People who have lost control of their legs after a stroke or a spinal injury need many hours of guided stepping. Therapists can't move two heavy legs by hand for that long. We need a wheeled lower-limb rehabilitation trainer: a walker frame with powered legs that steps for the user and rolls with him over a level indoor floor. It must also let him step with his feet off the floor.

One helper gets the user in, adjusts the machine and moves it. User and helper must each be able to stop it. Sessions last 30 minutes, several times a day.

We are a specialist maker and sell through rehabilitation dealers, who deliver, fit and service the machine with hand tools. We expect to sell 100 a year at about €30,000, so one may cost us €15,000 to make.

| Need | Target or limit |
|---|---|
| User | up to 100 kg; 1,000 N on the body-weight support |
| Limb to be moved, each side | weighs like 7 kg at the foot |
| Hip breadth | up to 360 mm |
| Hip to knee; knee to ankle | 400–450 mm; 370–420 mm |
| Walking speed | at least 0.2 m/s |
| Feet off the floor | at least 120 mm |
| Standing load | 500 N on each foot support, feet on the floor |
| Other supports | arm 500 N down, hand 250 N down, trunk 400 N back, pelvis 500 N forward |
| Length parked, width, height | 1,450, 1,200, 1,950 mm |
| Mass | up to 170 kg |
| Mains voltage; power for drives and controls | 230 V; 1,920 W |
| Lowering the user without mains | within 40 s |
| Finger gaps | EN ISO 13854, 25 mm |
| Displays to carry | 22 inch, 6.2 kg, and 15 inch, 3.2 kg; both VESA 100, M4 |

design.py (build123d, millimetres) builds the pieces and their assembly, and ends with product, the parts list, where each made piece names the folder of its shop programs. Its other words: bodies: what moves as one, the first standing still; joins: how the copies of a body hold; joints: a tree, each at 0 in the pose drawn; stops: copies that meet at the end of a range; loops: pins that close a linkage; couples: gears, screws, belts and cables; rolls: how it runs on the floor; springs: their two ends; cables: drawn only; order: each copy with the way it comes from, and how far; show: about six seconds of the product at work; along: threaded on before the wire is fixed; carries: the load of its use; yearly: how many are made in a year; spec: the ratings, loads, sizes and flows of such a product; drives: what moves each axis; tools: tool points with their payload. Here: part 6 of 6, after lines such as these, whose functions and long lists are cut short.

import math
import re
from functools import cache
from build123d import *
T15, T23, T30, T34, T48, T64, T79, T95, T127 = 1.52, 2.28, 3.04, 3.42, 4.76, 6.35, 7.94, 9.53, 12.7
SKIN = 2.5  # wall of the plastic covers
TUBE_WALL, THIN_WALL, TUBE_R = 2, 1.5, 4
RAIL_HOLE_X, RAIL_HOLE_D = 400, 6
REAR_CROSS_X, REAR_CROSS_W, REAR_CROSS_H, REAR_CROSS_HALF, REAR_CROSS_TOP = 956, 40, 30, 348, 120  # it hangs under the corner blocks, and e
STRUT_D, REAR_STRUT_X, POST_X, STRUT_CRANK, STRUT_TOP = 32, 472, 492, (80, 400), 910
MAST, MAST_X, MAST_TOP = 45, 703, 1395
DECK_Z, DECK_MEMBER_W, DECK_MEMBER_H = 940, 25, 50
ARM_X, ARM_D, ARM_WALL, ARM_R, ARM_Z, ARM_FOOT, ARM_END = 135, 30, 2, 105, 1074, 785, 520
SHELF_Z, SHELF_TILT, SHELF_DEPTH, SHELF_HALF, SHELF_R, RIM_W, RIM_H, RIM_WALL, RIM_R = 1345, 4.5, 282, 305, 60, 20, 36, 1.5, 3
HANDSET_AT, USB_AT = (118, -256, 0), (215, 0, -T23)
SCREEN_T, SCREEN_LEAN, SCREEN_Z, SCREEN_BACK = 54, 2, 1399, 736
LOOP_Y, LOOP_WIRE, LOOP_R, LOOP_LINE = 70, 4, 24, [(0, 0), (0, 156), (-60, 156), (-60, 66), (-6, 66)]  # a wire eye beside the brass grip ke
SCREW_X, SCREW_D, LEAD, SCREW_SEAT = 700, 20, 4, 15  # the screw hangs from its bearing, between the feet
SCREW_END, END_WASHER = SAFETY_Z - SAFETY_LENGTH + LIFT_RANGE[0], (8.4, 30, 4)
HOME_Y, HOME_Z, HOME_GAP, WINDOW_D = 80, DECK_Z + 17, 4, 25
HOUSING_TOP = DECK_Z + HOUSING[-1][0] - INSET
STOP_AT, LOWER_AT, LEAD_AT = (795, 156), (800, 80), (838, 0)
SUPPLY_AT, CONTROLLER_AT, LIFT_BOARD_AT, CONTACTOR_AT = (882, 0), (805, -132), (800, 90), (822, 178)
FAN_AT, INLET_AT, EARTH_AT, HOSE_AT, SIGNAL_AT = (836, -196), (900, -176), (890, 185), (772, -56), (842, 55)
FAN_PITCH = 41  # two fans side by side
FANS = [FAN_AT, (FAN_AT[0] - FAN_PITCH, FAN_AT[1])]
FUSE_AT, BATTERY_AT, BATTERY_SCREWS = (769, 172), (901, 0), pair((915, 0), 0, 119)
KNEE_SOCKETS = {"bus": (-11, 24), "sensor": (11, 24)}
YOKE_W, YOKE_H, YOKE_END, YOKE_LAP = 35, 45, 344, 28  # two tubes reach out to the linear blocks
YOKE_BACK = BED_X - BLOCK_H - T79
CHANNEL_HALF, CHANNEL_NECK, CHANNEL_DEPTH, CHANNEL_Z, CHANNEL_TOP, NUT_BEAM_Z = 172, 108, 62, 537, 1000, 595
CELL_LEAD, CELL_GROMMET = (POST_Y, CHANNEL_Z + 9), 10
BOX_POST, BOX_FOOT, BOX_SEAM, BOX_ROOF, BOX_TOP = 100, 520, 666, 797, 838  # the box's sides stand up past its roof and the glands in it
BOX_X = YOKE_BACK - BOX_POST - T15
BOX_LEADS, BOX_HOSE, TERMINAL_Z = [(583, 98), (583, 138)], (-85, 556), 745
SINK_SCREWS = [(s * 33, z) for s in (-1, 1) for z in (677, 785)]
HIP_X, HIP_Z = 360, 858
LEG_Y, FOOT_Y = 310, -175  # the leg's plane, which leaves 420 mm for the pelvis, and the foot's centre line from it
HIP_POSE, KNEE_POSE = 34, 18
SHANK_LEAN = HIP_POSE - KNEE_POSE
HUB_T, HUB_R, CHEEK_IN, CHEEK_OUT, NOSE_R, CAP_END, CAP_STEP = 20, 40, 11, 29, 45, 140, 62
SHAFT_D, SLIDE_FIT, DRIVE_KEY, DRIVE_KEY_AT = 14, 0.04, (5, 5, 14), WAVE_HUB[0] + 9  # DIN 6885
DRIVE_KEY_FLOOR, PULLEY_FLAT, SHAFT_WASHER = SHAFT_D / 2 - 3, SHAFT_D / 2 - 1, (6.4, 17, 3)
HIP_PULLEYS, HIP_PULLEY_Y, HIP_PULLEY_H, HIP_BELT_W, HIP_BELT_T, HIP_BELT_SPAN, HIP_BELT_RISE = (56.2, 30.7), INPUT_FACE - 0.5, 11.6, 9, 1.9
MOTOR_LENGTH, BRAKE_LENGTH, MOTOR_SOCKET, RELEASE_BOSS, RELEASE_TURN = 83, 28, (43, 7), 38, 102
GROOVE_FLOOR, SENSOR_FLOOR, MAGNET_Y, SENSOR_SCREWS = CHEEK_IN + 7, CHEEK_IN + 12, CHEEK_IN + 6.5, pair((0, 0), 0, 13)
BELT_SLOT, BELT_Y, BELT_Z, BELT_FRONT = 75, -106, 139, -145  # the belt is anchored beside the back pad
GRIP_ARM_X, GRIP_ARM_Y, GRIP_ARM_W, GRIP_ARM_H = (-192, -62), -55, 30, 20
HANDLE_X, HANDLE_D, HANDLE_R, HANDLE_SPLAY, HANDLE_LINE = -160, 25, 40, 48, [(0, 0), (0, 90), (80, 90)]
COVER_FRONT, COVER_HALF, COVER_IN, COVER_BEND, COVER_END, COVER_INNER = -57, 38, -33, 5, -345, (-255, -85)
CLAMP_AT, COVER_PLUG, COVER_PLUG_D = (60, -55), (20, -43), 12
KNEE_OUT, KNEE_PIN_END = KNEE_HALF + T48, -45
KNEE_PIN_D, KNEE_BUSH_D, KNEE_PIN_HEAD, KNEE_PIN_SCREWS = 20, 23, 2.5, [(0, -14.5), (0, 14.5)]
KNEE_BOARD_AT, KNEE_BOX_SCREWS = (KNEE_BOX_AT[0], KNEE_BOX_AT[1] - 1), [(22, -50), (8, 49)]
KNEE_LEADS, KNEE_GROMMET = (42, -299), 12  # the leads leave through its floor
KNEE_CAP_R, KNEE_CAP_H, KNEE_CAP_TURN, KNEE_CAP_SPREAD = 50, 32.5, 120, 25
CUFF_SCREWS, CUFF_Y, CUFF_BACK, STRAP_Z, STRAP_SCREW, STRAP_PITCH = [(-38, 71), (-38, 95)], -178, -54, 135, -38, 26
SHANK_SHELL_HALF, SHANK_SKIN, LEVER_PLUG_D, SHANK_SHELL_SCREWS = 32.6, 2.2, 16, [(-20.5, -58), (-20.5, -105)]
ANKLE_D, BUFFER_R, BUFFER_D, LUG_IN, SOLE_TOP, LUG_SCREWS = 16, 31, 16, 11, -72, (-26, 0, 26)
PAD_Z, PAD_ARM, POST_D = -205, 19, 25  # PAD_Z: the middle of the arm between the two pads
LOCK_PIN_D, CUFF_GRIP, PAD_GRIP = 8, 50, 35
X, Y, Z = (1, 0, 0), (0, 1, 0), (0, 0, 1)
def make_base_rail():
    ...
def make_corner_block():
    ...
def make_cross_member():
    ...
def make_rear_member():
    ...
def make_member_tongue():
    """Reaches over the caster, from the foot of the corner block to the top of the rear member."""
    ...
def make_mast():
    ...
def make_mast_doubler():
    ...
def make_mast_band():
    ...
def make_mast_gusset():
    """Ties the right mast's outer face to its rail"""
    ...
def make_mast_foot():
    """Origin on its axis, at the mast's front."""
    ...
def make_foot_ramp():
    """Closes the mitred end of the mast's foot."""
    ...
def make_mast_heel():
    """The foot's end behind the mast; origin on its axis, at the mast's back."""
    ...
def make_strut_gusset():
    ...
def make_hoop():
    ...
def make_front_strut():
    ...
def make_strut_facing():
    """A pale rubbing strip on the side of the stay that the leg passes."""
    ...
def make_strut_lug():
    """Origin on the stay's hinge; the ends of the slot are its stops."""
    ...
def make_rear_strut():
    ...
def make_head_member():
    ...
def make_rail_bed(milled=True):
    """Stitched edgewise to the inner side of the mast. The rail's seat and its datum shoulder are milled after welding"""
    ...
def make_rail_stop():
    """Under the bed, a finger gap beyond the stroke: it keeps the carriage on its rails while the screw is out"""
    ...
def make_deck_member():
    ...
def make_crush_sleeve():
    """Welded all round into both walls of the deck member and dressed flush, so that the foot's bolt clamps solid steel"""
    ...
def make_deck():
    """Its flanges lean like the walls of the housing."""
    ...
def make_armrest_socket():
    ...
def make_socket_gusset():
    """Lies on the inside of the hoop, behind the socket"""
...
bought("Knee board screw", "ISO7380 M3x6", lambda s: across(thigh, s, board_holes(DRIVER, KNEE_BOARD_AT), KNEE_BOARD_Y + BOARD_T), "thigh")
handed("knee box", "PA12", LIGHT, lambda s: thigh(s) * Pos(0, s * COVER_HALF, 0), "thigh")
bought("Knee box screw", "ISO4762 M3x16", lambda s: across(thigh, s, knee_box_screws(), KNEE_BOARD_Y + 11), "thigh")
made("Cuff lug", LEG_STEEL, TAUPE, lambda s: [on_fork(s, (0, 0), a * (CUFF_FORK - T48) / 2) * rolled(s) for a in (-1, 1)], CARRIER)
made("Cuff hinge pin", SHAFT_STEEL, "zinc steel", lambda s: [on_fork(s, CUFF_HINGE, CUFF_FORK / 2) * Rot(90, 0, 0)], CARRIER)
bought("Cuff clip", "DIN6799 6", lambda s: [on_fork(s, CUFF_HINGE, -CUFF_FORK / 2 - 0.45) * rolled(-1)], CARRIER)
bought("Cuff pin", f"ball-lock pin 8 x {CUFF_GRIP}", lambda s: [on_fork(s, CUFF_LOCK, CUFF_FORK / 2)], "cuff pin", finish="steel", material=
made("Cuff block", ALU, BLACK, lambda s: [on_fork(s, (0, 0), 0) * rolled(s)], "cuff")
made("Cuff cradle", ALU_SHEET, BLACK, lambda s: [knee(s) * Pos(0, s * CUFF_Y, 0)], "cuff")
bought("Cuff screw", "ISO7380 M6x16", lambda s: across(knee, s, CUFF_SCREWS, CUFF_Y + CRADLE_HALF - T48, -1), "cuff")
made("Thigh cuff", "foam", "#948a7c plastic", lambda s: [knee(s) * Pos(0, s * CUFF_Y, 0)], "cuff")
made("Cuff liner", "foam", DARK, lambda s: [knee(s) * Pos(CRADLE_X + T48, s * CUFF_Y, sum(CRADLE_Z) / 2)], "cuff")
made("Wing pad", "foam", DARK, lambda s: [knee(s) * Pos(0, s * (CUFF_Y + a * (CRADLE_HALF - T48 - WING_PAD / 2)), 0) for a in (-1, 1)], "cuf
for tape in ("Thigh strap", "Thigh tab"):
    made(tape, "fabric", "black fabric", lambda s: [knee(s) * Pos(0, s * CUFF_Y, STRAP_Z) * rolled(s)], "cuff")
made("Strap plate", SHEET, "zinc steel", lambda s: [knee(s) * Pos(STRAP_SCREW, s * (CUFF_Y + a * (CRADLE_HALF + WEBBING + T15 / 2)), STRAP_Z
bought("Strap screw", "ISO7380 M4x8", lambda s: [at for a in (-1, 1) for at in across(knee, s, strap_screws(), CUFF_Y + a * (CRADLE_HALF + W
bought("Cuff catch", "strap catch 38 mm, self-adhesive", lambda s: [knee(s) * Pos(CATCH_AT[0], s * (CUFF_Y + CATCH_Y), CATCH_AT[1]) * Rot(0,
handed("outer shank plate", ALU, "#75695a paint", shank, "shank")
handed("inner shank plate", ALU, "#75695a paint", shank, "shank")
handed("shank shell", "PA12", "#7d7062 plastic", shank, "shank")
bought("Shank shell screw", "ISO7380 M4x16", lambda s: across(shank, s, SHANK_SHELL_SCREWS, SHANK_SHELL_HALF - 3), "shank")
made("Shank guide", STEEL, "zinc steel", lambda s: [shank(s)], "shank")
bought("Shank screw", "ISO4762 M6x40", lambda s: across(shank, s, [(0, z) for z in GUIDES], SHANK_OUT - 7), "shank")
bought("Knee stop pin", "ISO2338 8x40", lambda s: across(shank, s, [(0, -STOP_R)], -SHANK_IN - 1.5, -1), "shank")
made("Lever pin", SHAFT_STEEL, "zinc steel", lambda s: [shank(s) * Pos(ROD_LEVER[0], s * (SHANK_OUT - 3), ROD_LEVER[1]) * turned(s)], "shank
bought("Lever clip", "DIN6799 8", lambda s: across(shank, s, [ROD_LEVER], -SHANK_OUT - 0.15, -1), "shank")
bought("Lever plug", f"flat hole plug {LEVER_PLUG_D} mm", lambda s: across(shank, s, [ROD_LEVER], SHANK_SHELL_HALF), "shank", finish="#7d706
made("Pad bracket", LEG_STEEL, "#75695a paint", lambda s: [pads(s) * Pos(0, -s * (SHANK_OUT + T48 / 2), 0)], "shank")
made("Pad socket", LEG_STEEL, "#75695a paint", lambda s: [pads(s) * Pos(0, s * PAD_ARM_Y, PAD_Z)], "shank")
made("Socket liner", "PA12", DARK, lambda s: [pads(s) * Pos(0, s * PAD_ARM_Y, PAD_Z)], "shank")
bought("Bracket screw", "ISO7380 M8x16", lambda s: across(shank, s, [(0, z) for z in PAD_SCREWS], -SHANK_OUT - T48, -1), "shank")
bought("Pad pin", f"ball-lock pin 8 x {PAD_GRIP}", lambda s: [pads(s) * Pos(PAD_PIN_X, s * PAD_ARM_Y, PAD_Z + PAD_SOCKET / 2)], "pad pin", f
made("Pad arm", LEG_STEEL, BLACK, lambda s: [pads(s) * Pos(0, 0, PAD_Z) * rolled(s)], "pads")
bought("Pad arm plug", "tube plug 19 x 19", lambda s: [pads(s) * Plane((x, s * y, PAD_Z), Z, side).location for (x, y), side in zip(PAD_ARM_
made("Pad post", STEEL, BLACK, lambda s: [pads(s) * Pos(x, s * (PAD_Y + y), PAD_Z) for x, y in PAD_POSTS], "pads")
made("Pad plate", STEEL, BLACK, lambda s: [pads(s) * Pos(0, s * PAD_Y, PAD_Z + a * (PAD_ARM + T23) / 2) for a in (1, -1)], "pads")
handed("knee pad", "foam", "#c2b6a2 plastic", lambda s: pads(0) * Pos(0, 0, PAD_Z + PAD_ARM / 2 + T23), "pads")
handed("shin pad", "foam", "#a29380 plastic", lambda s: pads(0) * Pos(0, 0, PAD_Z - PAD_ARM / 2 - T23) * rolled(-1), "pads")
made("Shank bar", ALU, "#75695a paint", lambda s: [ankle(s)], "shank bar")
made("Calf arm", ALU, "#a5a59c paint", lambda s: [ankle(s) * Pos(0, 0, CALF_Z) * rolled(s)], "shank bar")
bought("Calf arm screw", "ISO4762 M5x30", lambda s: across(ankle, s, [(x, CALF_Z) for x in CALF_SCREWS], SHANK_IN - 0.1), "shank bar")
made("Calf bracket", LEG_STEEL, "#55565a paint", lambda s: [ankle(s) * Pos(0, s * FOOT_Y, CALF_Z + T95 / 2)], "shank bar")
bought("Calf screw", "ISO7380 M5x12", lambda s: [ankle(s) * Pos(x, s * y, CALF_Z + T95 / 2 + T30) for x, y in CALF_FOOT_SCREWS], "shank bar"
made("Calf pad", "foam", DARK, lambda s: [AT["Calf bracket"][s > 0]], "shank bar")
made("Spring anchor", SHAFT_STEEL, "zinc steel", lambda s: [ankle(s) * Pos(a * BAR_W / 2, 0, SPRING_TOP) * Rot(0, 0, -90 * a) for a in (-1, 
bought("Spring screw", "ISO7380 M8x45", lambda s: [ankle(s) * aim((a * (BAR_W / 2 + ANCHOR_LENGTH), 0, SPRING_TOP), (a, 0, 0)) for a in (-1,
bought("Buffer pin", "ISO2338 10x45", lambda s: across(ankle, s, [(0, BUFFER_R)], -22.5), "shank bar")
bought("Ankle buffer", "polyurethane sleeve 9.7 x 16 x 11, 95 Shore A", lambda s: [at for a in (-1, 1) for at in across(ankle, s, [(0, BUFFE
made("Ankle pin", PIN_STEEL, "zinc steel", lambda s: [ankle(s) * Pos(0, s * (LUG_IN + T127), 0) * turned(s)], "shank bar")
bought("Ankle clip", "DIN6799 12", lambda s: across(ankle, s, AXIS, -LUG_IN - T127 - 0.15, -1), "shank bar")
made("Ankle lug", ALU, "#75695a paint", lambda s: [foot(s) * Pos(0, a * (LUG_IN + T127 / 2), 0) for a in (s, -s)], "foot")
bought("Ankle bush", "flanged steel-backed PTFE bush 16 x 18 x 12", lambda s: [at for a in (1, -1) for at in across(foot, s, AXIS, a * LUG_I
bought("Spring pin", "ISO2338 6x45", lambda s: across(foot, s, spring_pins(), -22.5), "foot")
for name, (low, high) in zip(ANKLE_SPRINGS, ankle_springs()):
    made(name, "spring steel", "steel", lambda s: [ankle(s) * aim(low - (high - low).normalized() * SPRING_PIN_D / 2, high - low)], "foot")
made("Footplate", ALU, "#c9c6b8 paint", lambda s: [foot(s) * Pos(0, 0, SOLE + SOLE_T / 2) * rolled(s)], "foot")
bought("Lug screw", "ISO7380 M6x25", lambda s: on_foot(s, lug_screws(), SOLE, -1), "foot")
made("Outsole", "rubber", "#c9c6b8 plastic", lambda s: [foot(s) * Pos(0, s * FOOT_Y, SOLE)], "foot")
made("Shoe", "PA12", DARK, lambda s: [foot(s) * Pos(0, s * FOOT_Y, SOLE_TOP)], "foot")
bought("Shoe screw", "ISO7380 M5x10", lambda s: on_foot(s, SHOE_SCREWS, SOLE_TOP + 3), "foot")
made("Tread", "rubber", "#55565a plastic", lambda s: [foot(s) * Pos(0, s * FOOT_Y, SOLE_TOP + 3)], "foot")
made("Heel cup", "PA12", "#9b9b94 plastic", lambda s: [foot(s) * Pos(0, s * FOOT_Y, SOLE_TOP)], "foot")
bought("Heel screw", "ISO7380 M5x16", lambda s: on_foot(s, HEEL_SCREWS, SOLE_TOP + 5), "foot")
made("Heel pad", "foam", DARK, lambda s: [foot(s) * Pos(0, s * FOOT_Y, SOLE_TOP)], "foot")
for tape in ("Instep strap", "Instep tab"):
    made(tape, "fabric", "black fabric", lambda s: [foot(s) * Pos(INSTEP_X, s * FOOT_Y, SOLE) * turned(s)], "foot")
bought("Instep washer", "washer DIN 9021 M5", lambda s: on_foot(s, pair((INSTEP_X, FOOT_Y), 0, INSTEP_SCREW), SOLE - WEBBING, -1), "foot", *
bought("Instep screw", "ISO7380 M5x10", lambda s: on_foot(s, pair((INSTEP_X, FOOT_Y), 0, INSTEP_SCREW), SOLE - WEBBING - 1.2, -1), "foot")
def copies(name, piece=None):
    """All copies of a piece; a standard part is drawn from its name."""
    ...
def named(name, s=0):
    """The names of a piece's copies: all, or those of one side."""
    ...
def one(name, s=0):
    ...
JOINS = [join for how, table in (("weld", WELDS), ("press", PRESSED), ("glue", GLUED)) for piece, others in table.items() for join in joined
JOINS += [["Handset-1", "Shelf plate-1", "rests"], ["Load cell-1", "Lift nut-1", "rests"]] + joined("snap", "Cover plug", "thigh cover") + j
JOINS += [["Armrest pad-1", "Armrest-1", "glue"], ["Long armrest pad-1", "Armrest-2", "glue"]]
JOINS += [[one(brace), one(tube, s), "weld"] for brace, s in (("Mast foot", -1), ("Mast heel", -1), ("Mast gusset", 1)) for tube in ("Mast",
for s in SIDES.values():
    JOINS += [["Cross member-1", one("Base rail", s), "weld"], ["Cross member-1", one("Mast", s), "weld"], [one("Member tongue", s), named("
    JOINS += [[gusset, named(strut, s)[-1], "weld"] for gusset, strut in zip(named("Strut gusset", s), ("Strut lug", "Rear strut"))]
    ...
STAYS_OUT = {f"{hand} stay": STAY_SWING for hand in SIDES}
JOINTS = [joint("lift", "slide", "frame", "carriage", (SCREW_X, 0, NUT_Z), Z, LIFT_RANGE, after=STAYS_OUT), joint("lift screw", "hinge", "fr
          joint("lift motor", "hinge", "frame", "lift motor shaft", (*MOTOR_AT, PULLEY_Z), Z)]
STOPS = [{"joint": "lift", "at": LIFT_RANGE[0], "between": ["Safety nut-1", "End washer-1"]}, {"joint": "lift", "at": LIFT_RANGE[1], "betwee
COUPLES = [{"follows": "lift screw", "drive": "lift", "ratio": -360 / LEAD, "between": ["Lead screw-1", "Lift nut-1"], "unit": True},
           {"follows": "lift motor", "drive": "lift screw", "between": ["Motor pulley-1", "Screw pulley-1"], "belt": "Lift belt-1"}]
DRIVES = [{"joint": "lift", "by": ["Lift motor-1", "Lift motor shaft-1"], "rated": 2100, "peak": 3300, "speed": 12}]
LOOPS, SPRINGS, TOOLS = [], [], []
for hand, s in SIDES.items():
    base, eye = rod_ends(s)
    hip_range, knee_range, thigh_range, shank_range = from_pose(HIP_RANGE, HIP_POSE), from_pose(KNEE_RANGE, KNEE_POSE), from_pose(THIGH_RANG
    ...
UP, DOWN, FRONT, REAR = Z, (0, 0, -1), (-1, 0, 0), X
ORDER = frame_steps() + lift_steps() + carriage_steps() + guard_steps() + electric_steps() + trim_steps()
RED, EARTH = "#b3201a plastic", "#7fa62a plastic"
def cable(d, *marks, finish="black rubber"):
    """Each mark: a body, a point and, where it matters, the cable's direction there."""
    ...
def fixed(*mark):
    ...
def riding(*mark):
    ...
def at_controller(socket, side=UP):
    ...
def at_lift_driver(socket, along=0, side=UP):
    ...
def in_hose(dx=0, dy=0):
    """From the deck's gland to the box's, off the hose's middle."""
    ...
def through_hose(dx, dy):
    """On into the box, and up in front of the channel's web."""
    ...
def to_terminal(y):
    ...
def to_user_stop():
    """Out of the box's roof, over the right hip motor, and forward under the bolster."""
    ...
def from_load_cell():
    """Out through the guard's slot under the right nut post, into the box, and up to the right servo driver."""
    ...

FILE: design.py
def deck_cables():
    (sx, _), (cx, cy), (ix, iy), (gx, gy), (tx, ty), z = SUPPLY_AT, CONTACTOR_AT, INLET_AT, SIGNAL_AT, LEAD_AT, DECK_Z
    (fx, fy), left, right = FUSE_AT, (0, -1, 0), Y
    behind, battery, (bx, by), button = SCREEN_BACK + 2, BATTERY_AT[0] - 35, LOWER_AT, HOUSING_TOP + T15 - 40
    return [
        cable(7, fixed((ix - 3, iy - 4, UNDER_DECK), UP), fixed((ix - 5, iy - 6, z + 50), UP), fixed((sx, -157, z + 75), right)),
        cable(3, fixed((ix + 6, iy + 3, UNDER_DECK), UP), fixed((912, -150, z + 22), right), fixed((912, 150, z + 22), right), fixed((EARTH_AT[0] + 3, EARTH_AT[1], z + 3.7), DOWN), finish=EARTH),
        cable(6, fixed((sx, 157, z + 100), right), fixed((858, 184, z + 100), FRONT), fixed((cx + 11, cy, z + 64), DOWN), finish=RED),
        cable(6, fixed((cx - 11, cy, z + 64), UP), fixed((825, 140, z + 90), left), fixed((846, 40, z + 75), left), fixed((835, -35, z + 65)), fixed((795, -58, z + 55), (-1, 0, -0.3)), *through_hose(3, -4), *to_terminal(-42), finish=RED),
        cable(6, fixed((sx, 157, z + 60), right), fixed((864, 178, z + 60), FRONT), fixed((850, 140, z + 60), left), fixed((850, 30, z + 56), left), fixed((835, -28, z + 50)), fixed((795, -50, z + 42), (-1, 0, -0.3)), *through_hose(3, 4), *to_terminal(-30)),
        cable(5, at_controller("hose"), fixed((778, -75, z + 38), right), *through_hose(-4, -3), *to_terminal(-18)),
        cable(20, *in_hose()),
        cable(4, fixed((cx - 11, cy - 3, z + 64), UP), fixed((792, 180, z + 80), FRONT), fixed((fx, fy + 10, z + 30), DOWN), finish=RED),
        cable(4, fixed((fx, fy - 10, z + 30), UP), fixed((776, 140, z + 56), left), at_lift_driver("supply", -6, DOWN), finish=RED),
        cable(4, fixed((sx + 4, 157, z + 72), right), fixed((864, 186, z + 74), FRONT), fixed((842, 142, z + 48), left), at_lift_driver("supply", -2, DOWN)),
        cable(6, at_lift_driver("motor"), fixed((bx + 4, by + 4, button), UP)),
        cable(5, fixed((bx - 4, by - 4, button), DOWN), fixed((MOTOR_AT[0], 29, z + 90), left)),
        cable(4, fixed((battery, gy - 3, z - 28), FRONT), fixed((gx - 3, gy - 3, z - 3), UP), fixed((gx - 3, gy - 3, z + 6), UP), fixed((816, 66, z + 70)), fixed((bx + 4, by - 4, button), UP), finish=RED),
        cable(3, fixed((battery, gy + 4, z - 20), FRONT), fixed((gx + 1, gy + 4, z - 3), UP), fixed((gx + 1, gy + 4, z + 6), UP), fixed((853, 95, z + 36), right), fixed((854, 158, z + 44), right), fixed((866, 172, z + 50), REAR), fixed((sx - 5, 157, z + 54), left)),
        cable(3, *from_load_cell()),
        cable(4, at_lift_driver("supply", 4), fixed((815, 90, z + 44)), fixed((836, 45, z + 36), left), fixed((838, -55, z + 30), left), at_controller("lift", DOWN)),
        cable(4, at_controller("encoder"), fixed((803, -75, z + 110)), fixed((MOTOR_AT[0], -20, z + 143), right)),
        cable(4, fixed((sx - 4, 157, z + 86), right), fixed((860, 172, z + 86), FRONT), fixed((852, 120, z + 92), left), fixed((850, -60, z + 80), left), at_controller("supply", DOWN)),
        cable(4, at_controller("stop"), fixed((790, -90, z + 78)), fixed((832, -35, z + 108), right), fixed((834, 70, z + 108), right), fixed((800, 140, z + 104)), fixed((*STOP_AT, HOUSING_TOP + T15 - 40), UP)),
        cable(3, at_controller("enable"), fixed((790, -150, z + 62)), fixed((838, -128, z + 74), REAR), fixed((sx - 20.5, -126, z + 74), REAR)),
        cable(4, at_controller("coil"), fixed((795, -95, z + 66)), fixed((834, -35, z + 96), right), fixed((832, 90, z + 66), right), fixed((cx, cy - 22, z + 30), right)),
        cable(3, at_controller("fan"), fixed((824, -184, z + 30), left), fixed((FAN_AT[0], FAN_AT[1], UNDER_DECK), DOWN)),
        cable(3, at_controller("second fan"), fixed((824 - FAN_PITCH, -184, z + 30), left), fixed((*FANS[1], UNDER_DECK), DOWN)),
        cable(3, at_controller("home"), fixed((846, -90, z + 36), right), fixed((gx + 4, 25, z + 24), right), fixed((gx + 3, gy - 2, z), DOWN), fixed((810, HOME_Y, z - 22), FRONT), fixed((730, HOME_Y, z - 20), FRONT), fixed((712, HOME_Y, HOME_Z - 14), UP)),
        cable(4, at_controller("user stop"), fixed((822, -120, z + 52), (-0.5, 1, 0)), fixed((780, -62, z + 48), (-1, 0.6, -0.4)), *through_hose(-4, 3), *to_user_stop()),
        cable(12, at_controller("screen"), fixed((818, -80, z + 100)), fixed((tx, ty - 30, z + 122), (0, 1, 0.3)), fixed((tx, ty, HOUSING_TOP - 4), UP), fixed((tx, ty, HOUSING_TOP + 6), UP), fixed((790, 0, 1156), (-1, 0, 0.3)), fixed((745, 0, 1215), UP),
              fixed((749, 0, 1430), UP), fixed((behind + 1, 0, 1480), (-0.6, 0, 1))),
        cable(4, fixed(spot(SHELF * Pos(HANDSET_AT), -60, 0, 14), FRONT), fixed((760, -245, SHELF_Z + 60), UP), fixed((behind, -240, SCREEN_Z + 50), FRONT)),
        cable(5, fixed((690, 36, SCREEN_Z + 1.5), DOWN), fixed((694, 34, 1200), DOWN), fixed((706, LOOP_Y, 1062), right), fixed((696, 130, 1200), UP), fixed((690, 150, SCREEN_Z + 1.5), UP)),
        cable(4, fixed(spot(SHELF * Pos(USB_AT), -25, 0, -9), FRONT), fixed((790, 14, SHELF_Z - 10), FRONT), fixed((750, 15, SHELF_Z + 10), UP), fixed((behind, 15, SCREEN_Z + 50), FRONT))]


def leg_cables(hand, s):
    def on(body, frame):
        return lambda x, y, z, *side: (f"{hand} {body}", spot(frame, x, s * y, z), *(way(frame, dx, s * dy, dz) for dx, dy, dz in side))

    def box(x, y, z, *side):
        return riding((x, s * y, z), *((dx, s * dy, dz) for dx, dy, dz in side))

    def at_rod(x, y, z, side):
        return f"{hand} rod case", spot(rod_frame(s, 0), s * x, y, z), way(rod_frame(s, 0), s * side[0], *side[1:])
    upper, lower, cuff = on("thigh", thigh(s)), on(CARRIER, knee(s)), on("cuff", knee(s) * Pos(0, s * CUFF_Y, 0))
    ((gx, gy), (_, leg_y)), roof, servo, plug = BOX_LEADS, BOX_ROOF + 24, BOX_X + T15 + 44, spot(motor(1)[0], MOTOR_SOCKET[0], 0, MOTOR_SOCKET[1] + 24)
    (bx, bz), (lx, lz), clamp_x, lane, inward = KNEE_BOARD_AT, KNEE_LEADS, CLAMP_AT[0] + 12, COVER_HALF + 6.5, (0, -1, 0)
    bus, angle = ((bx - s * x, KNEE_BOARD_Y + 9, bz + z, UP) for x, z in KNEE_SOCKETS.values())
    socket, sensor = SINK_SCREWS[-1][0] * s - 16, 7 - KNEE_CAP_H - KNEE_OUT
    return [
        cable(9, box(YOKE_BACK - 22, 18, TERMINAL_Z + 9, FRONT), riding((servo, socket, DRIVER_Z + 12), FRONT)),
        cable(12, riding((servo - 2, socket + 32, DRIVER_Z - 16), (1, 0, -0.5)), box(620, 80, 704, (-0.3, 1, 0.3)), box(gx, gy, 778, UP), box(gx, gy, roof, UP), box(*plug, Y)),
        cable(3, riding((servo - 2, socket + 32, DRIVER_Z + 32), REAR), box(612, 100, 765, Y), box(gx + 5, leg_y - 4, 782, UP), box(gx + 5, leg_y - 4, roof, UP), box(gx + 8, CHANNEL_HALF, BOX_TOP + 10, Y),
              box(575, LEG_Y - 45, 829, (-0.4, 1, 0)), box(535, LEG_Y - 5, 845), box(HIP_X + CAP_END + 4, LEG_Y, HIP_Z, FRONT),
              box(HIP_X + CAP_END - 16, LEG_Y, HIP_Z, FRONT), box(HIP_X + CAP_STEP - 6, LEG_Y + SENSOR_FLOOR - 2, HIP_Z, FRONT), box(HIP_X + 16, LEG_Y + SENSOR_FLOOR - 2, HIP_Z, FRONT)),
        cable(9, box(YOKE_BACK - 22, 42, TERMINAL_Z + 9, FRONT), box(612, 95, 744, Y), box(gx, leg_y + 4, 780, UP), box(gx, leg_y + 4, roof, UP), box(gx - 2, CHANNEL_HALF, BOX_TOP + 11, Y),
              box(556, LEG_Y - 45, 826, (-0.4, 1, 0)), box(515, LEG_Y + 30, 838), box(462, LEG_Y + 46, 842, FRONT),
              upper(clamp_x, lane, CLAMP_AT[1] + 21, DOWN), upper(clamp_x, lane, CLAMP_AT[1] - 21, DOWN), upper(92, lane + 2, -135), lower(102, 40, 215, DOWN), lower(92, 12, 184, (-0.3, -1, 0)), at_rod(15, -17, -58, UP)),
        cable(4, upper(*bus), upper(lx + 1.7 * s, COVER_HALF + 2, lz, inward), upper(lx + 1.7 * s, KNEE_OUT + 3, lz, inward), upper(lx + 18, 19, lz + 3, REAR), lower(84, 16, 140, UP), at_rod(15, 10, -70, (-1, 0, 0))),
        cable(3, upper(*angle), upper(lx - 2.1 * s, COVER_HALF + 2, lz, inward), upper(lx - 2.1 * s, KNEE_OUT + 3, lz, inward), lower(lx + 26, 22, 98), lower(88, -10, 62), lower(74, -48, 42),
              lower(43, sensor, 25, (-0.87, 0, -0.5)), lower(13, sensor, 7.5, (-0.87, 0, -0.5))),
        cable(6, cuff(-126, 103, 164, (0.5, 0.3, -0.8)), cuff(-105, 109, 130), cuff(-72, 110, 68), cuff(-58, 108, 0), cuff(-56, 103, -85, DOWN), finish="black fabric")]  # piping cord on the cuff


# Supply rails
#   230 V 9 A: inlet with switch, fuses and filter -> supply; earth -> stud on the deck. Carriage and legs carry only the isolated 24 V.
#   24 V logic, 3.5 A, from the supply's own 4 A output, always on: the controller's 3.3 V converter, screen and monitor 1.9 A, both fans, limit switch, both stop loops, and the battery's charger 0.4 A by a 3 mm lead.
#   24 V drives, 76 A, from the supply's main output through the contactor: by a 10 A fuse to the lift driver; by the hose (2 x 10 mm2) to the fused terminal block, and from there to hips and knees.
#     Each of those four drivers is set to draw 19 A at most, and gives its peak current at part speed; the lift runs only while the legs stand.
#   24 V battery, 1.2 Ah, fused 10 A: by a 4 mm lead to the lowering switch. It needs neither mains nor the controller's program. The user's stop button cuts it, the housing's doesn't.
#   3.3 V, from each board's own converter: lift encoder and knee sensors. 5 V, from the servo drivers: hip encoders and sensors, and the lift's load cell; from the screen: handset and USB socket.
# Drives
#   Hip motor 19 A (30 A peak), its brake and its encoder: servo driver of its side, 12 mm hybrid lead (3 x 2.5 mm2); hip sensor: the same driver, 3 mm lead. The driver's feed: 9 mm, 2 x 2.5 mm2 and the bus, fused 25 A.
#     Without power, a lever on each brake frees that hip for as long as it is held.
#   Push rod 19 A (22 A peak), with its brake, load cell and end switches: its own driver, fed by the 9 mm leg lead, fused 25 A. Knee sensor: knee board, 3 mm lead; a 4 mm lead from the rod's fused bus socket feeds that board.
#   Lift motor 5 A (8 A peak): lift driver -> 6 mm lead -> resting contacts of the lowering switch -> 5 mm lead -> motor; its absolute encoder, which needs no homing, and the limit switch: controller inputs.
#     While its button is held, the switch changes both poles over to the battery, and the lift comes down in 30 s. Should it be held on, the nut leaves the carriage standing on its feet, and the fuse ends a stall.
#     Load cell: analogue input of the right servo driver, 3 mm lead. The controller stops lowering when the load on the nut falls by 150 N, and creeps on from there only at a new press of the handset.
# Stop circuit: two channels, each through one contact of the housing's button and one of the user's
#   1: 24 V logic -> buttons -> contactor coil -> a transistor of the controller, which reads the contactor's mirror contact.
#   2: 24 V logic -> buttons -> enable input of the supply's main output -> a second transistor. It comes on after the contactor has closed, so that its soft start charges the drivers.
#   Lowering from the battery: third contact of the lowering switch -> third contact of the user's button, by further cores of the same leads and plain tracks of both boards -> coil of the lowering relay. Through that relay's contact the battery feeds the motor.
#   Either channel drops the drives' rail, and the controller won't start again unless both have opened. The brakes of hips and knees close, and the lead screw locks itself.
CABLES = deck_cables() + [lead for hand, s in SIDES.items() for lead in leg_cables(hand, s)]

if __name__ == "__main__":
    assembly = Compound(children=[
        *copies("Base rail", make_base_rail()),  # Base rail
        *copies("Corner block", make_corner_block()),  # Corner block
        *copies("Cross member", make_cross_member()),  # Cross member
        *copies("Rear member", make_rear_member()),  # Rear member
        *copies("Member tongue", make_member_tongue()),  # Member tongue
        *copies("Rear plug", make_plug(REAR_CROSS_W, REAR_CROSS_H, THIN_WALL)),  # Rear plug
        *copies("Mast", make_mast()),  # Mast
        *copies("Mast gusset", make_mast_gusset()),  # Mast gusset
        *copies("Mast foot", make_mast_foot()),  # Mast foot
        *copies("Foot ramp", make_foot_ramp()),  # Foot ramp
        *copies("Mast heel", make_mast_heel()),  # Mast heel
        *copies("Mast doubler", make_mast_doubler()),  # Mast doubler
        *copies("Mast band", make_mast_band()),  # Mast band
        *copies("Hoop", make_hoop()),  # Hoop
        *copies("Front strut", make_front_strut()),  # Front strut
        *copies("Strut facing", make_strut_facing()),  # Strut facing
        *copies("Strut stop pin"),  # Strut stop pin
        *copies("Strut lug", make_strut_lug()),  # Strut lug
        *copies("Strut bolt"),  # Strut bolt
        *copies("Strut nut"),  # Strut nut
        *copies("Rear strut", make_rear_strut()),  # Rear strut
        *copies("Strut gusset", make_strut_gusset()),  # Strut gusset
        *copies("Head member", make_head_member()),  # Head member
        *copies("Rail bed", make_rail_bed()),  # Rail bed
        *copies("Rail stop", make_rail_stop()),  # Rail stop
        *copies("Deck member", make_deck_member()),  # Deck member
        *copies("Crush sleeve", make_crush_sleeve()),  # Crush sleeve
        *copies("Deck", make_deck()),  # Deck
        *copies("Armrest socket", make_armrest_socket()),  # Armrest socket
        *copies("Socket gusset", make_socket_gusset()),  # Socket gusset
        *copies("Shelf rim", make_shelf_rim()),  # Shelf rim
        *copies("Shelf brace", make_shelf_brace()),  # Shelf brace
        *copies("Screen rib", make_screen_rib()),  # Screen rib
        *copies("Screen plate", make_screen_plate()),  # Screen plate
        *copies("Mast plug", make_plug(MAST, MAST, TUBE_WALL)),  # Mast plug
        *copies("Member plug", make_plug(DECK_MEMBER_W, DECK_MEMBER_H, TUBE_WALL)),  # Member plug
        *copies("Strut plug", make_plug(STRUT_D, STRUT_D, THIN_WALL, STRUT_D / 2)),  # Strut plug
        *copies("Rail plug", make_hole_plug(RAIL_HOLE_D, TUBE_WALL)),  # Rail plug
        *copies("Cord clip", make_cord_clip()),  # Cord clip
        *copies("Cord knob", make_cord_knob()),  # Cord knob
        *copies("Cord hook", make_cord_hook()),  # Cord hook
        *copies("Park mark", make_park_mark()),  # Park mark
        *copies("Lead loop", make_lead_loop()),  # Lead loop
        *copies("Clip screw"),  # Clip screw
        *copies("Front caster stem", make_caster_stem()),  # Front caster stem
        *copies("Front caster fork", make_caster_fork(False)),  # Front caster fork
        *copies("Front caster wheel", make_caster_wheel()),  # Front caster wheel
        *copies("Rear caster stem", make_caster_stem()),  # Rear caster stem
        *copies("Rear caster fork", make_caster_fork(True)),  # Rear caster fork
        *copies("Rear caster wheel", make_caster_wheel()),  # Rear caster wheel
        *copies("Armrest", make_armrest()),  # Armrest
        *copies("Armrest plug", make_plug(ARM_D, ARM_D, ARM_WALL, ARM_D / 2)),  # Armrest plug
        *copies("Armrest pad", make_armrest_pad()),  # Armrest pad
        *copies("Long armrest pad", make_long_armrest_pad()),  # Long armrest pad
        *copies("Armrest washer"),  # Armrest washer
        *copies("Armrest bolt"),  # Armrest bolt
        *copies("Armrest nut"),  # Armrest nut
        *copies("Shelf plate", make_shelf_plate()),  # Shelf plate
        *copies("Shelf screw"),  # Shelf screw
        *copies("Handset", make_handset()),  # Handset
        *copies("Shelf socket", make_shelf_socket()),  # Shelf socket
        *copies("Screen", make_screen("Screen")),  # Screen
        *copies("Screen glass", make_screen_glass("Screen")),  # Screen glass
        *copies("Monitor", make_screen("Monitor")),  # Monitor
        *copies("Monitor glass", make_screen_glass("Monitor")),  # Monitor glass
        *copies("Screen screw"),  # Screen screw
        *copies("Guide rail", make_guide_rail()),  # Guide rail
        *copies("Rail screw"),  # Rail screw
        *copies("Screw foot", make_screw_foot()),  # Screw foot
        *copies("Foot bolt"),  # Foot bolt
        *copies("Lift bearing outer", make_bearing("3202", "outer")),  # Lift bearing outer
        *copies("Lift bearing inner", make_bearing("3202", "inner")),  # Lift bearing inner
        *copies("Retainer washer", make_ring(5.3, 15, 1.2)),  # Retainer washer
        *copies("Retainer screw"),  # Retainer screw
        *copies("Lead screw", make_lead_screw()),  # Lead screw
        *copies("Lift nut", make_lift_nut()),  # Lift nut
        *copies("Safety nut", make_safety_nut()),  # Safety nut
        *copies("End washer", make_ring(*END_WASHER)),  # End washer
        *copies("End screw"),  # End screw
        *copies("Load cell", make_load_cell()),  # Load cell
        *copies("Cell screw"),  # Cell screw
        *copies("Nut pin"),  # Nut pin
        *copies("Screw guard", make_screw_guard()),  # Screw guard
        *copies("Guard strip", make_guard_strip()),  # Guard strip
        *copies("Guard cap", make_guard_cap()),  # Guard cap
        *copies("Guard side screw"),  # Guard side screw
        *copies("Strip screw"),  # Strip screw
        *copies("Guard cap screw"),  # Guard cap screw
        *copies("Screw spacer", make_screw_spacer()),  # Screw spacer
        *copies("Screw nut", make_shaft_nut(SCREW_SEAT, 24, 8.6)),  # Screw nut
        *copies("Lift grip", make_lift_grip()),  # Lift grip
        *copies("Grip screw"),  # Grip screw
        *copies("Screw pulley", make_pulley(SCREW_SEAT)),  # Screw pulley
        *copies("Screw pulley screw"),  # Screw pulley screw
        *copies("Motor pulley", make_pulley(12)),  # Motor pulley
        *copies("Motor pulley screw"),  # Motor pulley screw
        *copies("Lift belt", make_belt()),  # Lift belt
        *copies("Lift motor", make_lift_motor()),  # Lift motor
        *copies("Lift motor shaft", make_lift_motor_shaft()),  # Lift motor shaft
        *copies("Lift motor screw"),  # Lift motor screw
        *copies("Belt guard", make_belt_guard()),  # Belt guard
        *copies("Guard screw"),  # Guard screw
        *copies("Home switch", make_home_switch()),  # Home switch
        *copies("Switch screw"),  # Switch screw
        *copies("Housing", make_housing()),  # Housing
        *copies("Top panel", make_top_panel()),  # Top panel
        *copies("Housing screw"),  # Housing screw
        *copies("Deck nut"),  # Deck nut
        *copies("Fan nut"),  # Fan nut
        *copies("Stop switch", make_stop_switch()),  # Stop switch
        *copies("Stop nut", make_lock_nut(22)),  # Stop nut
        *copies("Stop button", make_stop_button()),  # Stop button
        *copies("Lowering switch", make_stop_switch()),  # Lowering switch
        *copies("Lowering button", make_lowering_button()),  # Lowering button
        *copies("Battery", make_battery()),  # Battery
        *copies("Battery screw"),  # Battery screw
        *copies("Top grommet", make_grommet(SKIN + T15)),  # Top grommet
        *copies("Deck grommet", make_grommet(T23)),  # Deck grommet
        *copies("Supply", make_supply()),  # Supply
        *copies("Supply screw"),  # Supply screw
        *copies("Contactor", make_contactor()),  # Contactor
        *copies("Contactor screw"),  # Contactor screw
        *copies("Lift fuse", make_fuse_holder()),  # Lift fuse
        *copies("Fan", make_fan()),  # Fan
        *copies("Fan screw"),  # Fan screw
        *copies("Mains inlet", make_mains_inlet()),  # Mains inlet
        *copies("Inlet screw"),  # Inlet screw
        *copies("Earth stud"),  # Earth stud
        *copies("Earth washer", make_ring(4.3, 8, 0.5)),  # Earth washer
        *copies("Earth nut"),  # Earth nut
        *copies("Deck standoff"),  # Deck standoff
        *copies("Controller board", make_controller_board()),  # Controller board
        *copies("Lift driver", make_driver_board()),  # Lift driver
        *copies("Lowering relay", make_relay()),  # Lowering relay
        *copies("Deck board screw"),  # Deck board screw
        *copies("Deck gland", make_hose_gland()),  # Deck gland
        *copies("Deck gland nut", make_lock_nut(25)),  # Deck gland nut
        *copies("Carriage channel", make_carriage_channel()),  # Carriage channel
        *copies("Window plug", make_window_plug()),  # Window plug
        *copies("Cell grommet", make_grommet(T30, CELL_GROMMET)),  # Cell grommet
        *copies("Cross beam", make_cross_beam()),  # Cross beam
        *copies("Beam end", make_beam_end()),  # Beam end
        *copies("Beam dowel"),  # Beam dowel
        *copies("Yoke", make_yoke()),  # Yoke
        *copies("Block plate", make_block_plate()),  # Block plate
        *copies("Yoke plug", make_plug(YOKE_W, YOKE_H, TUBE_WALL)),  # Yoke plug
        *copies("Nut post", make_nut_post()),  # Nut post
        *copies("Nut beam", make_nut_beam()),  # Nut beam
        *copies("Nut plate", make_nut_plate()),  # Nut plate
        *copies("Spine", make_spine()),  # Spine
        *copies("Back plate", make_back_plate()),  # Back plate
        *copies("Back tab", make_back_tab()),  # Back tab
        *copies("Linear block", make_linear_block()),  # Linear block
        *copies("Block screw"),  # Block screw
        *copies("Saddle boss", make_saddle_boss()),  # Saddle boss
        *copies("Saddle flange", make_saddle_flange()),  # Saddle flange
        *copies("Saddle arm", make_saddle_arm()),  # Saddle arm
        *copies("Saddle plate", make_saddle_plate()),  # Saddle plate
        *copies("Saddle", make_saddle()),  # Saddle
        *copies("Saddle bolt"),  # Saddle bolt
        *copies("Box gland", make_hose_gland()),  # Box gland
        *copies("Box gland nut", make_lock_nut(25)),  # Box gland nut
        *copies("Terminal block", make_terminal_block()),  # Terminal block
        *copies("Terminal screw"),  # Terminal screw
        *copies("Lower box cover", make_lower_box_cover()),  # Lower box cover
        *copies("Upper box cover", make_upper_box_cover()),  # Upper box cover
        *copies("Box screw"),  # Box screw
        *copies("Box post", make_box_post()),  # Box post
        *copies("Steady arm", make_steady_arm()),  # Steady arm
        *copies("Steady screw"),  # Steady screw
        *copies("Left slider", make_left_slider()),  # Left slider
        *copies("Right slider", make_right_slider()),  # Right slider
        *copies("Slider screw"),  # Slider screw
        *copies("Roof gland", make_hose_gland()),  # Roof gland
        *copies("Roof gland nut", make_lock_nut(25)),  # Roof gland nut
        *copies("Heat sink", make_heat_sink()),  # Heat sink
        *copies("Servo driver", make_servo_driver()),  # Servo driver
        *copies("Driver screw"),  # Driver screw
        *copies("Hood screw"),  # Hood screw
        *copies("Left hood", make_left_hood()),  # Left hood
        *copies("Right hood", make_right_hood()),  # Right hood
        *copies("Left back shell", make_left_back_shell()),  # Left back shell
        *copies("Right back shell", make_right_back_shell()),  # Right back shell
        *copies("Shell screw"),  # Shell screw
        *copies("Back pad", make_back_pad()),  # Back pad
        *copies("Spine pad", make_spine_pad()),  # Spine pad
        *copies("Chest strap", make_chest_strap()),  # Chest strap
        *copies("Left bolster plate", make_left_bolster_plate()),  # Left bolster plate
        *copies("Right bolster plate", make_right_bolster_plate()),  # Right bolster plate
        *copies("Handle", make_handle()),  # Handle
        *copies("Grip arm", make_grip_arm()),  # Grip arm
        *copies("Grip arm plug", make_plug(GRIP_ARM_W, GRIP_ARM_H, TUBE_WALL)),  # Grip arm plug
        *copies("Handle plug", make_plug(HANDLE_D, HANDLE_D, TUBE_WALL, HANDLE_D / 2)),  # Handle plug
        *copies("Bolster screw"),  # Bolster screw
        *copies("Bolster", make_bolster()),  # Bolster
        *copies("Belt half", make_belt_half()),  # Belt half
        *copies("Buckle", make_buckle()),  # Buckle
        *copies("User stop box", make_stop_box()),  # User stop box
        *copies("User stop button", make_stop_button()),  # User stop button
        *copies("User stop screw"),  # User stop screw
        *copies("Left hip plate", make_left_hip_plate()),  # Left hip plate
        *copies("Right hip plate", make_right_hip_plate()),  # Right hip plate
        *copies("Left hip cap", make_left_hip_cap()),  # Left hip cap
        *copies("Right hip cap", make_right_hip_cap()),  # Right hip cap
        *copies("Beam bolt"),  # Beam bolt
        *copies("Cap screw"),  # Cap screw
        *copies("Cap dowel"),  # Cap dowel
        *copies("Reducer case", make_reducer_case()),  # Reducer case
        *copies("Reducer output", make_reducer_output()),  # Reducer output
        *copies("Reducer input", make_reducer_input()),  # Reducer input
        *copies("Reducer screw"),  # Reducer screw
        *copies("Hip motor case", make_motor_case()),  # Hip motor case
        *copies("Hip stator", make_motor_stator()),  # Hip stator
        *copies("Hip brake", make_motor_brake()),  # Hip brake
        *copies("Brake lever", make_brake_lever()),  # Brake lever
        *copies("Hip encoder", make_motor_encoder()),  # Hip encoder
        *copies("Hip rotor", make_motor_rotor()),  # Hip rotor
        *copies("Motor screw"),  # Motor screw
        *copies("Hub screw"),  # Hub screw
        *copies("Input cover", make_input_cover()),  # Input cover
        *copies("Hip bearing outer", make_bearing("3902", "outer")),  # Hip bearing outer
        *copies("Hip bearing inner", make_bearing("3902", "inner")),  # Hip bearing inner
        *copies("Input washer", make_ring(3.2, 9, 0.8)),  # Input washer
        *copies("Input screw"),  # Input screw
        *copies("Hip shaft", make_hip_shaft()),  # Hip shaft
        *copies("Drive key", make_key(*DRIVE_KEY, DRIVE_KEY[0] / 2)),  # Drive key
        *copies("Shaft washer", make_ring(*SHAFT_WASHER)),  # Shaft washer
        *copies("Shaft screw"),  # Shaft screw
        *copies("Hip pulley", make_pulley(SHAFT_D, HIP_PULLEYS[0], HIP_BELT_W, HIP_PULLEY_H, 4)),  # Hip pulley
        *copies("Hip pulley screw"),  # Hip pulley screw
        *copies("Servo pulley", make_pulley(SHAFT_D, HIP_PULLEYS[1], HIP_BELT_W, HIP_PULLEY_H, 4)),  # Servo pulley
        *copies("Servo pulley screw"),  # Servo pulley screw
        *copies("Hip belt", make_belt(HIP_PULLEYS, HIP_BELT_SPAN, HIP_BELT_W, HIP_BELT_T)),  # Hip belt
        *copies("Motor mount", make_motor_mount()),  # Motor mount
        *copies("Mount washer"),  # Mount washer
        *copies("Mount screw"),  # Mount screw
        *copies("Magnet holder", make_magnet_holder()),  # Magnet holder
        *copies("Hip magnet"),  # Hip magnet
        *copies("Hip sensor", make_hip_sensor()),  # Hip sensor
        *copies("Sensor screw"),  # Sensor screw
        *copies("Hip cover", make_hip_cover()),  # Hip cover
        *copies("Hip cover screw"),  # Hip cover screw
        *copies("Left thigh hub", make_left_thigh_hub()),  # Left thigh hub
        *copies("Right thigh hub", make_right_thigh_hub()),  # Right thigh hub
        *copies("Hub cheek", make_hub_cheek()),  # Hub cheek
        *copies("Thigh tube", make_thigh_tube()),  # Thigh tube
        *copies("Hip stop pin"),  # Hip stop pin
        *copies("Thigh clamp washer"),  # Thigh clamp washer

        *copies("Thigh clamp screw"),  # Thigh clamp screw
        *copies("Left thigh cover", make_left_thigh_cover()),  # Left thigh cover
        *copies("Right thigh cover", make_right_thigh_cover()),  # Right thigh cover
        *copies("Thigh cover screw"),  # Thigh cover screw
        *copies("Cover plug", make_hole_plug(COVER_PLUG_D, T23)),  # Cover plug
        *copies("Cable clamp", make_cable_clamp()),  # Cable clamp
        *copies("Cable clamp stud"),  # Cable clamp stud
        *copies("Cable clamp nut"),  # Cable clamp nut
        *copies("Thigh sleeve", make_thigh_sleeve()),  # Thigh sleeve
        *copies("Ear plate", make_ear_plate()),  # Ear plate
        *copies("Lock boss", make_lock_boss()),  # Lock boss
        *copies("Thigh lock sleeve", make_lock_sleeve()),  # Thigh lock sleeve
        *copies("Thigh lock knob", make_lock_knob()),  # Thigh lock knob
        *copies("Rod ear", make_rod_ear()),  # Rod ear
        *copies("Outer knee plate", make_outer_knee_plate()),  # Outer knee plate
        *copies("Inner knee plate", make_inner_knee_plate()),  # Inner knee plate
        *copies("Knee front", make_knee_front()),  # Knee front
        *copies("Knee pin", make_knee_pin()),  # Knee pin
        *copies("Knee pin screw"),  # Knee pin screw
        *copies("Knee bush", make_bush(KNEE_PIN_D, KNEE_BUSH_D, 10, 30, 1.5)),  # Knee bush
        *copies("Knee sensor", make_knee_sensor()),  # Knee sensor
        *copies("Sensor arm", make_sensor_arm()),  # Sensor arm
        *copies("Knee cap", make_knee_cap()),  # Knee cap
        *copies("Knee cap screw"),  # Knee cap screw
        *copies("Push rod case", make_push_rod_case()),  # Push rod case
        *copies("Push rod", make_push_rod()),  # Push rod
        *copies("Ear pin", make_ear_pin()),  # Ear pin
        *copies("Ear clip"),  # Ear clip
        *copies("Knee standoff"),  # Knee standoff
        *copies("Knee grommet", make_grommet(T23, KNEE_GROMMET)),  # Knee grommet
        *copies("Knee board", make_knee_board()),  # Knee board
        *copies("Knee board screw"),  # Knee board screw
        *copies("Left knee box", make_left_knee_box()),  # Left knee box
        *copies("Right knee box", make_right_knee_box()),  # Right knee box
        *copies("Cover slide", make_cover_slide()),  # Cover slide
        *copies("Knee box screw"),  # Knee box screw
        *copies("Cuff lug", make_cuff_lug()),  # Cuff lug
        *copies("Cuff hinge pin", make_cuff_hinge_pin()),  # Cuff hinge pin
        *copies("Cuff clip"),  # Cuff clip
        *copies("Cuff pin", make_lock_pin(CUFF_GRIP)),  # Cuff pin
        *copies("Cuff block", make_cuff_block()),  # Cuff block
        *copies("Cuff cradle", make_cuff_cradle()),  # Cuff cradle
        *copies("Cuff screw"),  # Cuff screw
        *copies("Thigh cuff", make_thigh_cuff()),  # Thigh cuff
        *copies("Cuff liner", make_cuff_liner()),  # Cuff liner
        *copies("Wing pad", make_wing_pad()),  # Wing pad
        *copies("Thigh strap", make_thigh_strap()),  # Thigh strap
        *copies("Thigh tab", make_thigh_tab()),  # Thigh tab
        *copies("Strap plate", make_strap_plate()),  # Strap plate
        *copies("Strap screw"),  # Strap screw
        *copies("Cuff catch", make_cuff_catch()),  # Cuff catch
        *copies("Left outer shank plate", make_left_outer_shank_plate()),  # Left outer shank plate
        *copies("Right outer shank plate", make_right_outer_shank_plate()),  # Right outer shank plate
        *copies("Left inner shank plate", make_left_inner_shank_plate()),  # Left inner shank plate
        *copies("Right inner shank plate", make_right_inner_shank_plate()),  # Right inner shank plate
        *copies("Shank guide", make_shank_guide()),  # Shank guide
        *copies("Shank screw"),  # Shank screw
        *copies("Left shank shell", make_left_shank_shell()),  # Left shank shell
        *copies("Right shank shell", make_right_shank_shell()),  # Right shank shell
        *copies("Shank shell screw"),  # Shank shell screw
        *copies("Lock sleeve", make_lock_sleeve()),  # Lock sleeve
        *copies("Lock knob", make_lock_knob()),  # Lock knob
        *copies("Knee stop pin"),  # Knee stop pin
        *copies("Lever pin", make_lever_pin()),  # Lever pin
        *copies("Lever clip"),  # Lever clip
        *copies("Lever plug", make_hole_plug(LEVER_PLUG_D, SHANK_SKIN)),  # Lever plug
        *copies("Pad bracket", make_pad_bracket()),  # Pad bracket
        *copies("Pad socket", make_pad_socket()),  # Pad socket
        *copies("Socket liner", make_socket_liner()),  # Socket liner
        *copies("Bracket screw"),  # Bracket screw
        *copies("Pad pin", make_lock_pin(PAD_GRIP)),  # Pad pin
        *copies("Pad arm", make_pad_arm()),  # Pad arm
        *copies("Pad arm plug", make_plug(PAD_ARM, PAD_ARM, TUBE_WALL)),  # Pad arm plug
        *copies("Pad post", make_pad_post()),  # Pad post
        *copies("Pad plate", make_pad_plate()),  # Pad plate
        *copies("Left knee pad", make_left_knee_pad()),  # Left knee pad
        *copies("Right knee pad", make_right_knee_pad()),  # Right knee pad
        *copies("Left shin pad", make_left_shin_pad()),  # Left shin pad
        *copies("Right shin pad", make_right_shin_pad()),  # Right shin pad
        *copies("Shank bar", make_shank_bar()),  # Shank bar
        *copies("Calf arm", make_calf_arm()),  # Calf arm
        *copies("Calf arm screw"),  # Calf arm screw
        *copies("Calf bracket", make_calf_bracket()),  # Calf bracket
        *copies("Calf screw"),  # Calf screw
        *copies("Calf pad", make_calf_pad()),  # Calf pad
        *copies("Spring screw"),  # Spring screw
        *copies("Spring anchor", make_spring_anchor()),  # Spring anchor
        *copies("Buffer pin"),  # Buffer pin
        *copies("Ankle buffer", make_ring(9.7, BUFFER_D, 11)),  # Ankle buffer
        *copies("Ankle pin", make_ankle_pin()),  # Ankle pin
        *copies("Ankle clip"),  # Ankle clip
        *copies("Ankle lug", make_ankle_lug()),  # Ankle lug
        *copies("Ankle bush", make_bush(ANKLE_D, ANKLE_D + 2, 11, 24, 0.9)),  # Ankle bush
        *copies("Spring pin"),  # Spring pin
        *copies("Ankle spring", make_ankle_spring()),  # Ankle spring
        *copies("Heel spring", make_ankle_spring()),  # Heel spring
        *copies("Footplate", make_footplate()),  # Footplate
        *copies("Lug screw"),  # Lug screw
        *copies("Shoe", make_shoe()),  # Shoe
        *copies("Shoe screw"),  # Shoe screw
        *copies("Tread", make_tread()),  # Tread
        *copies("Outsole", make_outsole()),  # Outsole
        *copies("Heel cup", make_heel_cup()),  # Heel cup
        *copies("Heel screw"),  # Heel screw
        *copies("Heel pad", make_heel_pad()),  # Heel pad
        *copies("Instep strap", make_instep_strap()),  # Instep strap
        *copies("Instep tab", make_instep_tab()),  # Instep tab
        *copies("Instep washer", make_ring(5.3, 15, 1.2)),  # Instep washer
        *copies("Instep screw"),  # Instep screw
    ])


# Walking on the floor: hip, knee and ankle at eight phases of a stride, from heel strike on. It lies forward of the hips, so that the heels stay ahead of the cross member
STRIDE = [(22, 9, 4), (19, 14, 0), (15, 19, 4), (10, 21, 11), (2, 17, 15), (15, 48, 15), (25, 52, 14), (30, 39, 9)]
STEP, CADENCE, WALK_LIFT, HOIST_LIFT = 350, 43, 37, 200


def gait(lift, phase, seconds, **more):
    half = len(STRIDE) // 2
    move = {"lift": lift, "roll": STEP * phase / half}
    for hand, lag in zip(SIDES, (0, half)):
        swing, bend, toe = STRIDE[(phase + lag) % len(STRIDE)]
        move |= {f"{hand} hip": swing - HIP_POSE, f"{hand} knee": bend - KNEE_POSE, f"{hand} ankle": toe + SHANK_LEAN}
    return {"move": move, "seconds": round(seconds, 2), **more}


TRAILING = {f"{hand} {end.lower()} swivel": -swivel[s] for hand, s in SIDES.items() for end, (_, swivel) in SWIVELS.items()}

product = {
    "name": "Wheeled lower-limb rehabilitation trainer",
    "yearly": 100,
    "pieces": PIECES,
    "bodies": {body: [copy for copy in BODY if BODY[copy] == body] for body in dict.fromkeys(BODY.values())},
    "joins": JOINS,
    "joints": JOINTS,
    "stops": STOPS,
    "loops": LOOPS,
    "couples": COUPLES,
    "springs": SPRINGS,
    "drives": DRIVES,
    "tools": TOOLS,
    # The saddle carries the user; the treads bear him too, for boarding and for when he stands up on them against the brakes
    "carries": [{"on": ["Saddle-1"], "newtons": 1000}, {"on": named("Tread"), "newtons": 1000}],
    "cables": CABLES,
    "order": ORDER,
    "rolls": {"along": FRONT, "wheels": [[f"{hand} {end.lower()} wheel", one(f"{end} caster wheel", s)] for hand, s in SIDES.items() for end in SWIVELS]},
    "show": [{"move": STAYS_OUT | TRAILING, "seconds": 0.5}, gait(HOIST_LIFT, 0, 1.1), gait(WALK_LIFT, 0, 0.9),
             *(gait(WALK_LIFT, phase, 120 / CADENCE / len(STRIDE), steady=True) for phase in range(1, 13))],
    "spec": {"size": [1290, None, 1755], "mates": [["Screen plate-1", "VESA 100"]], "grams": 128000, "volts": 230, "watts": 1920,
             "loads": [{"on": "Armrest pad-1", "newtons": 500, "way": DOWN}, {"on": "Bolster-1", "newtons": 500, "way": DOWN}, {"on": "Handle-1", "newtons": 250, "way": DOWN}, {"on": "Left knee pad-1", "newtons": 300, "way": DOWN},
                       {"on": "Cuff liner-1", "newtons": 200, "way": list(way(thigh(-1), *FRONT))}, {"on": "Back pad-1", "newtons": 400, "way": REAR},
                       {"on": "Left bolster plate-1", "newtons": 500, "way": FRONT, "at": list(spot(hip(-1), BELT_SLOT, -BELT_Y, BELT_Z))}]},
}
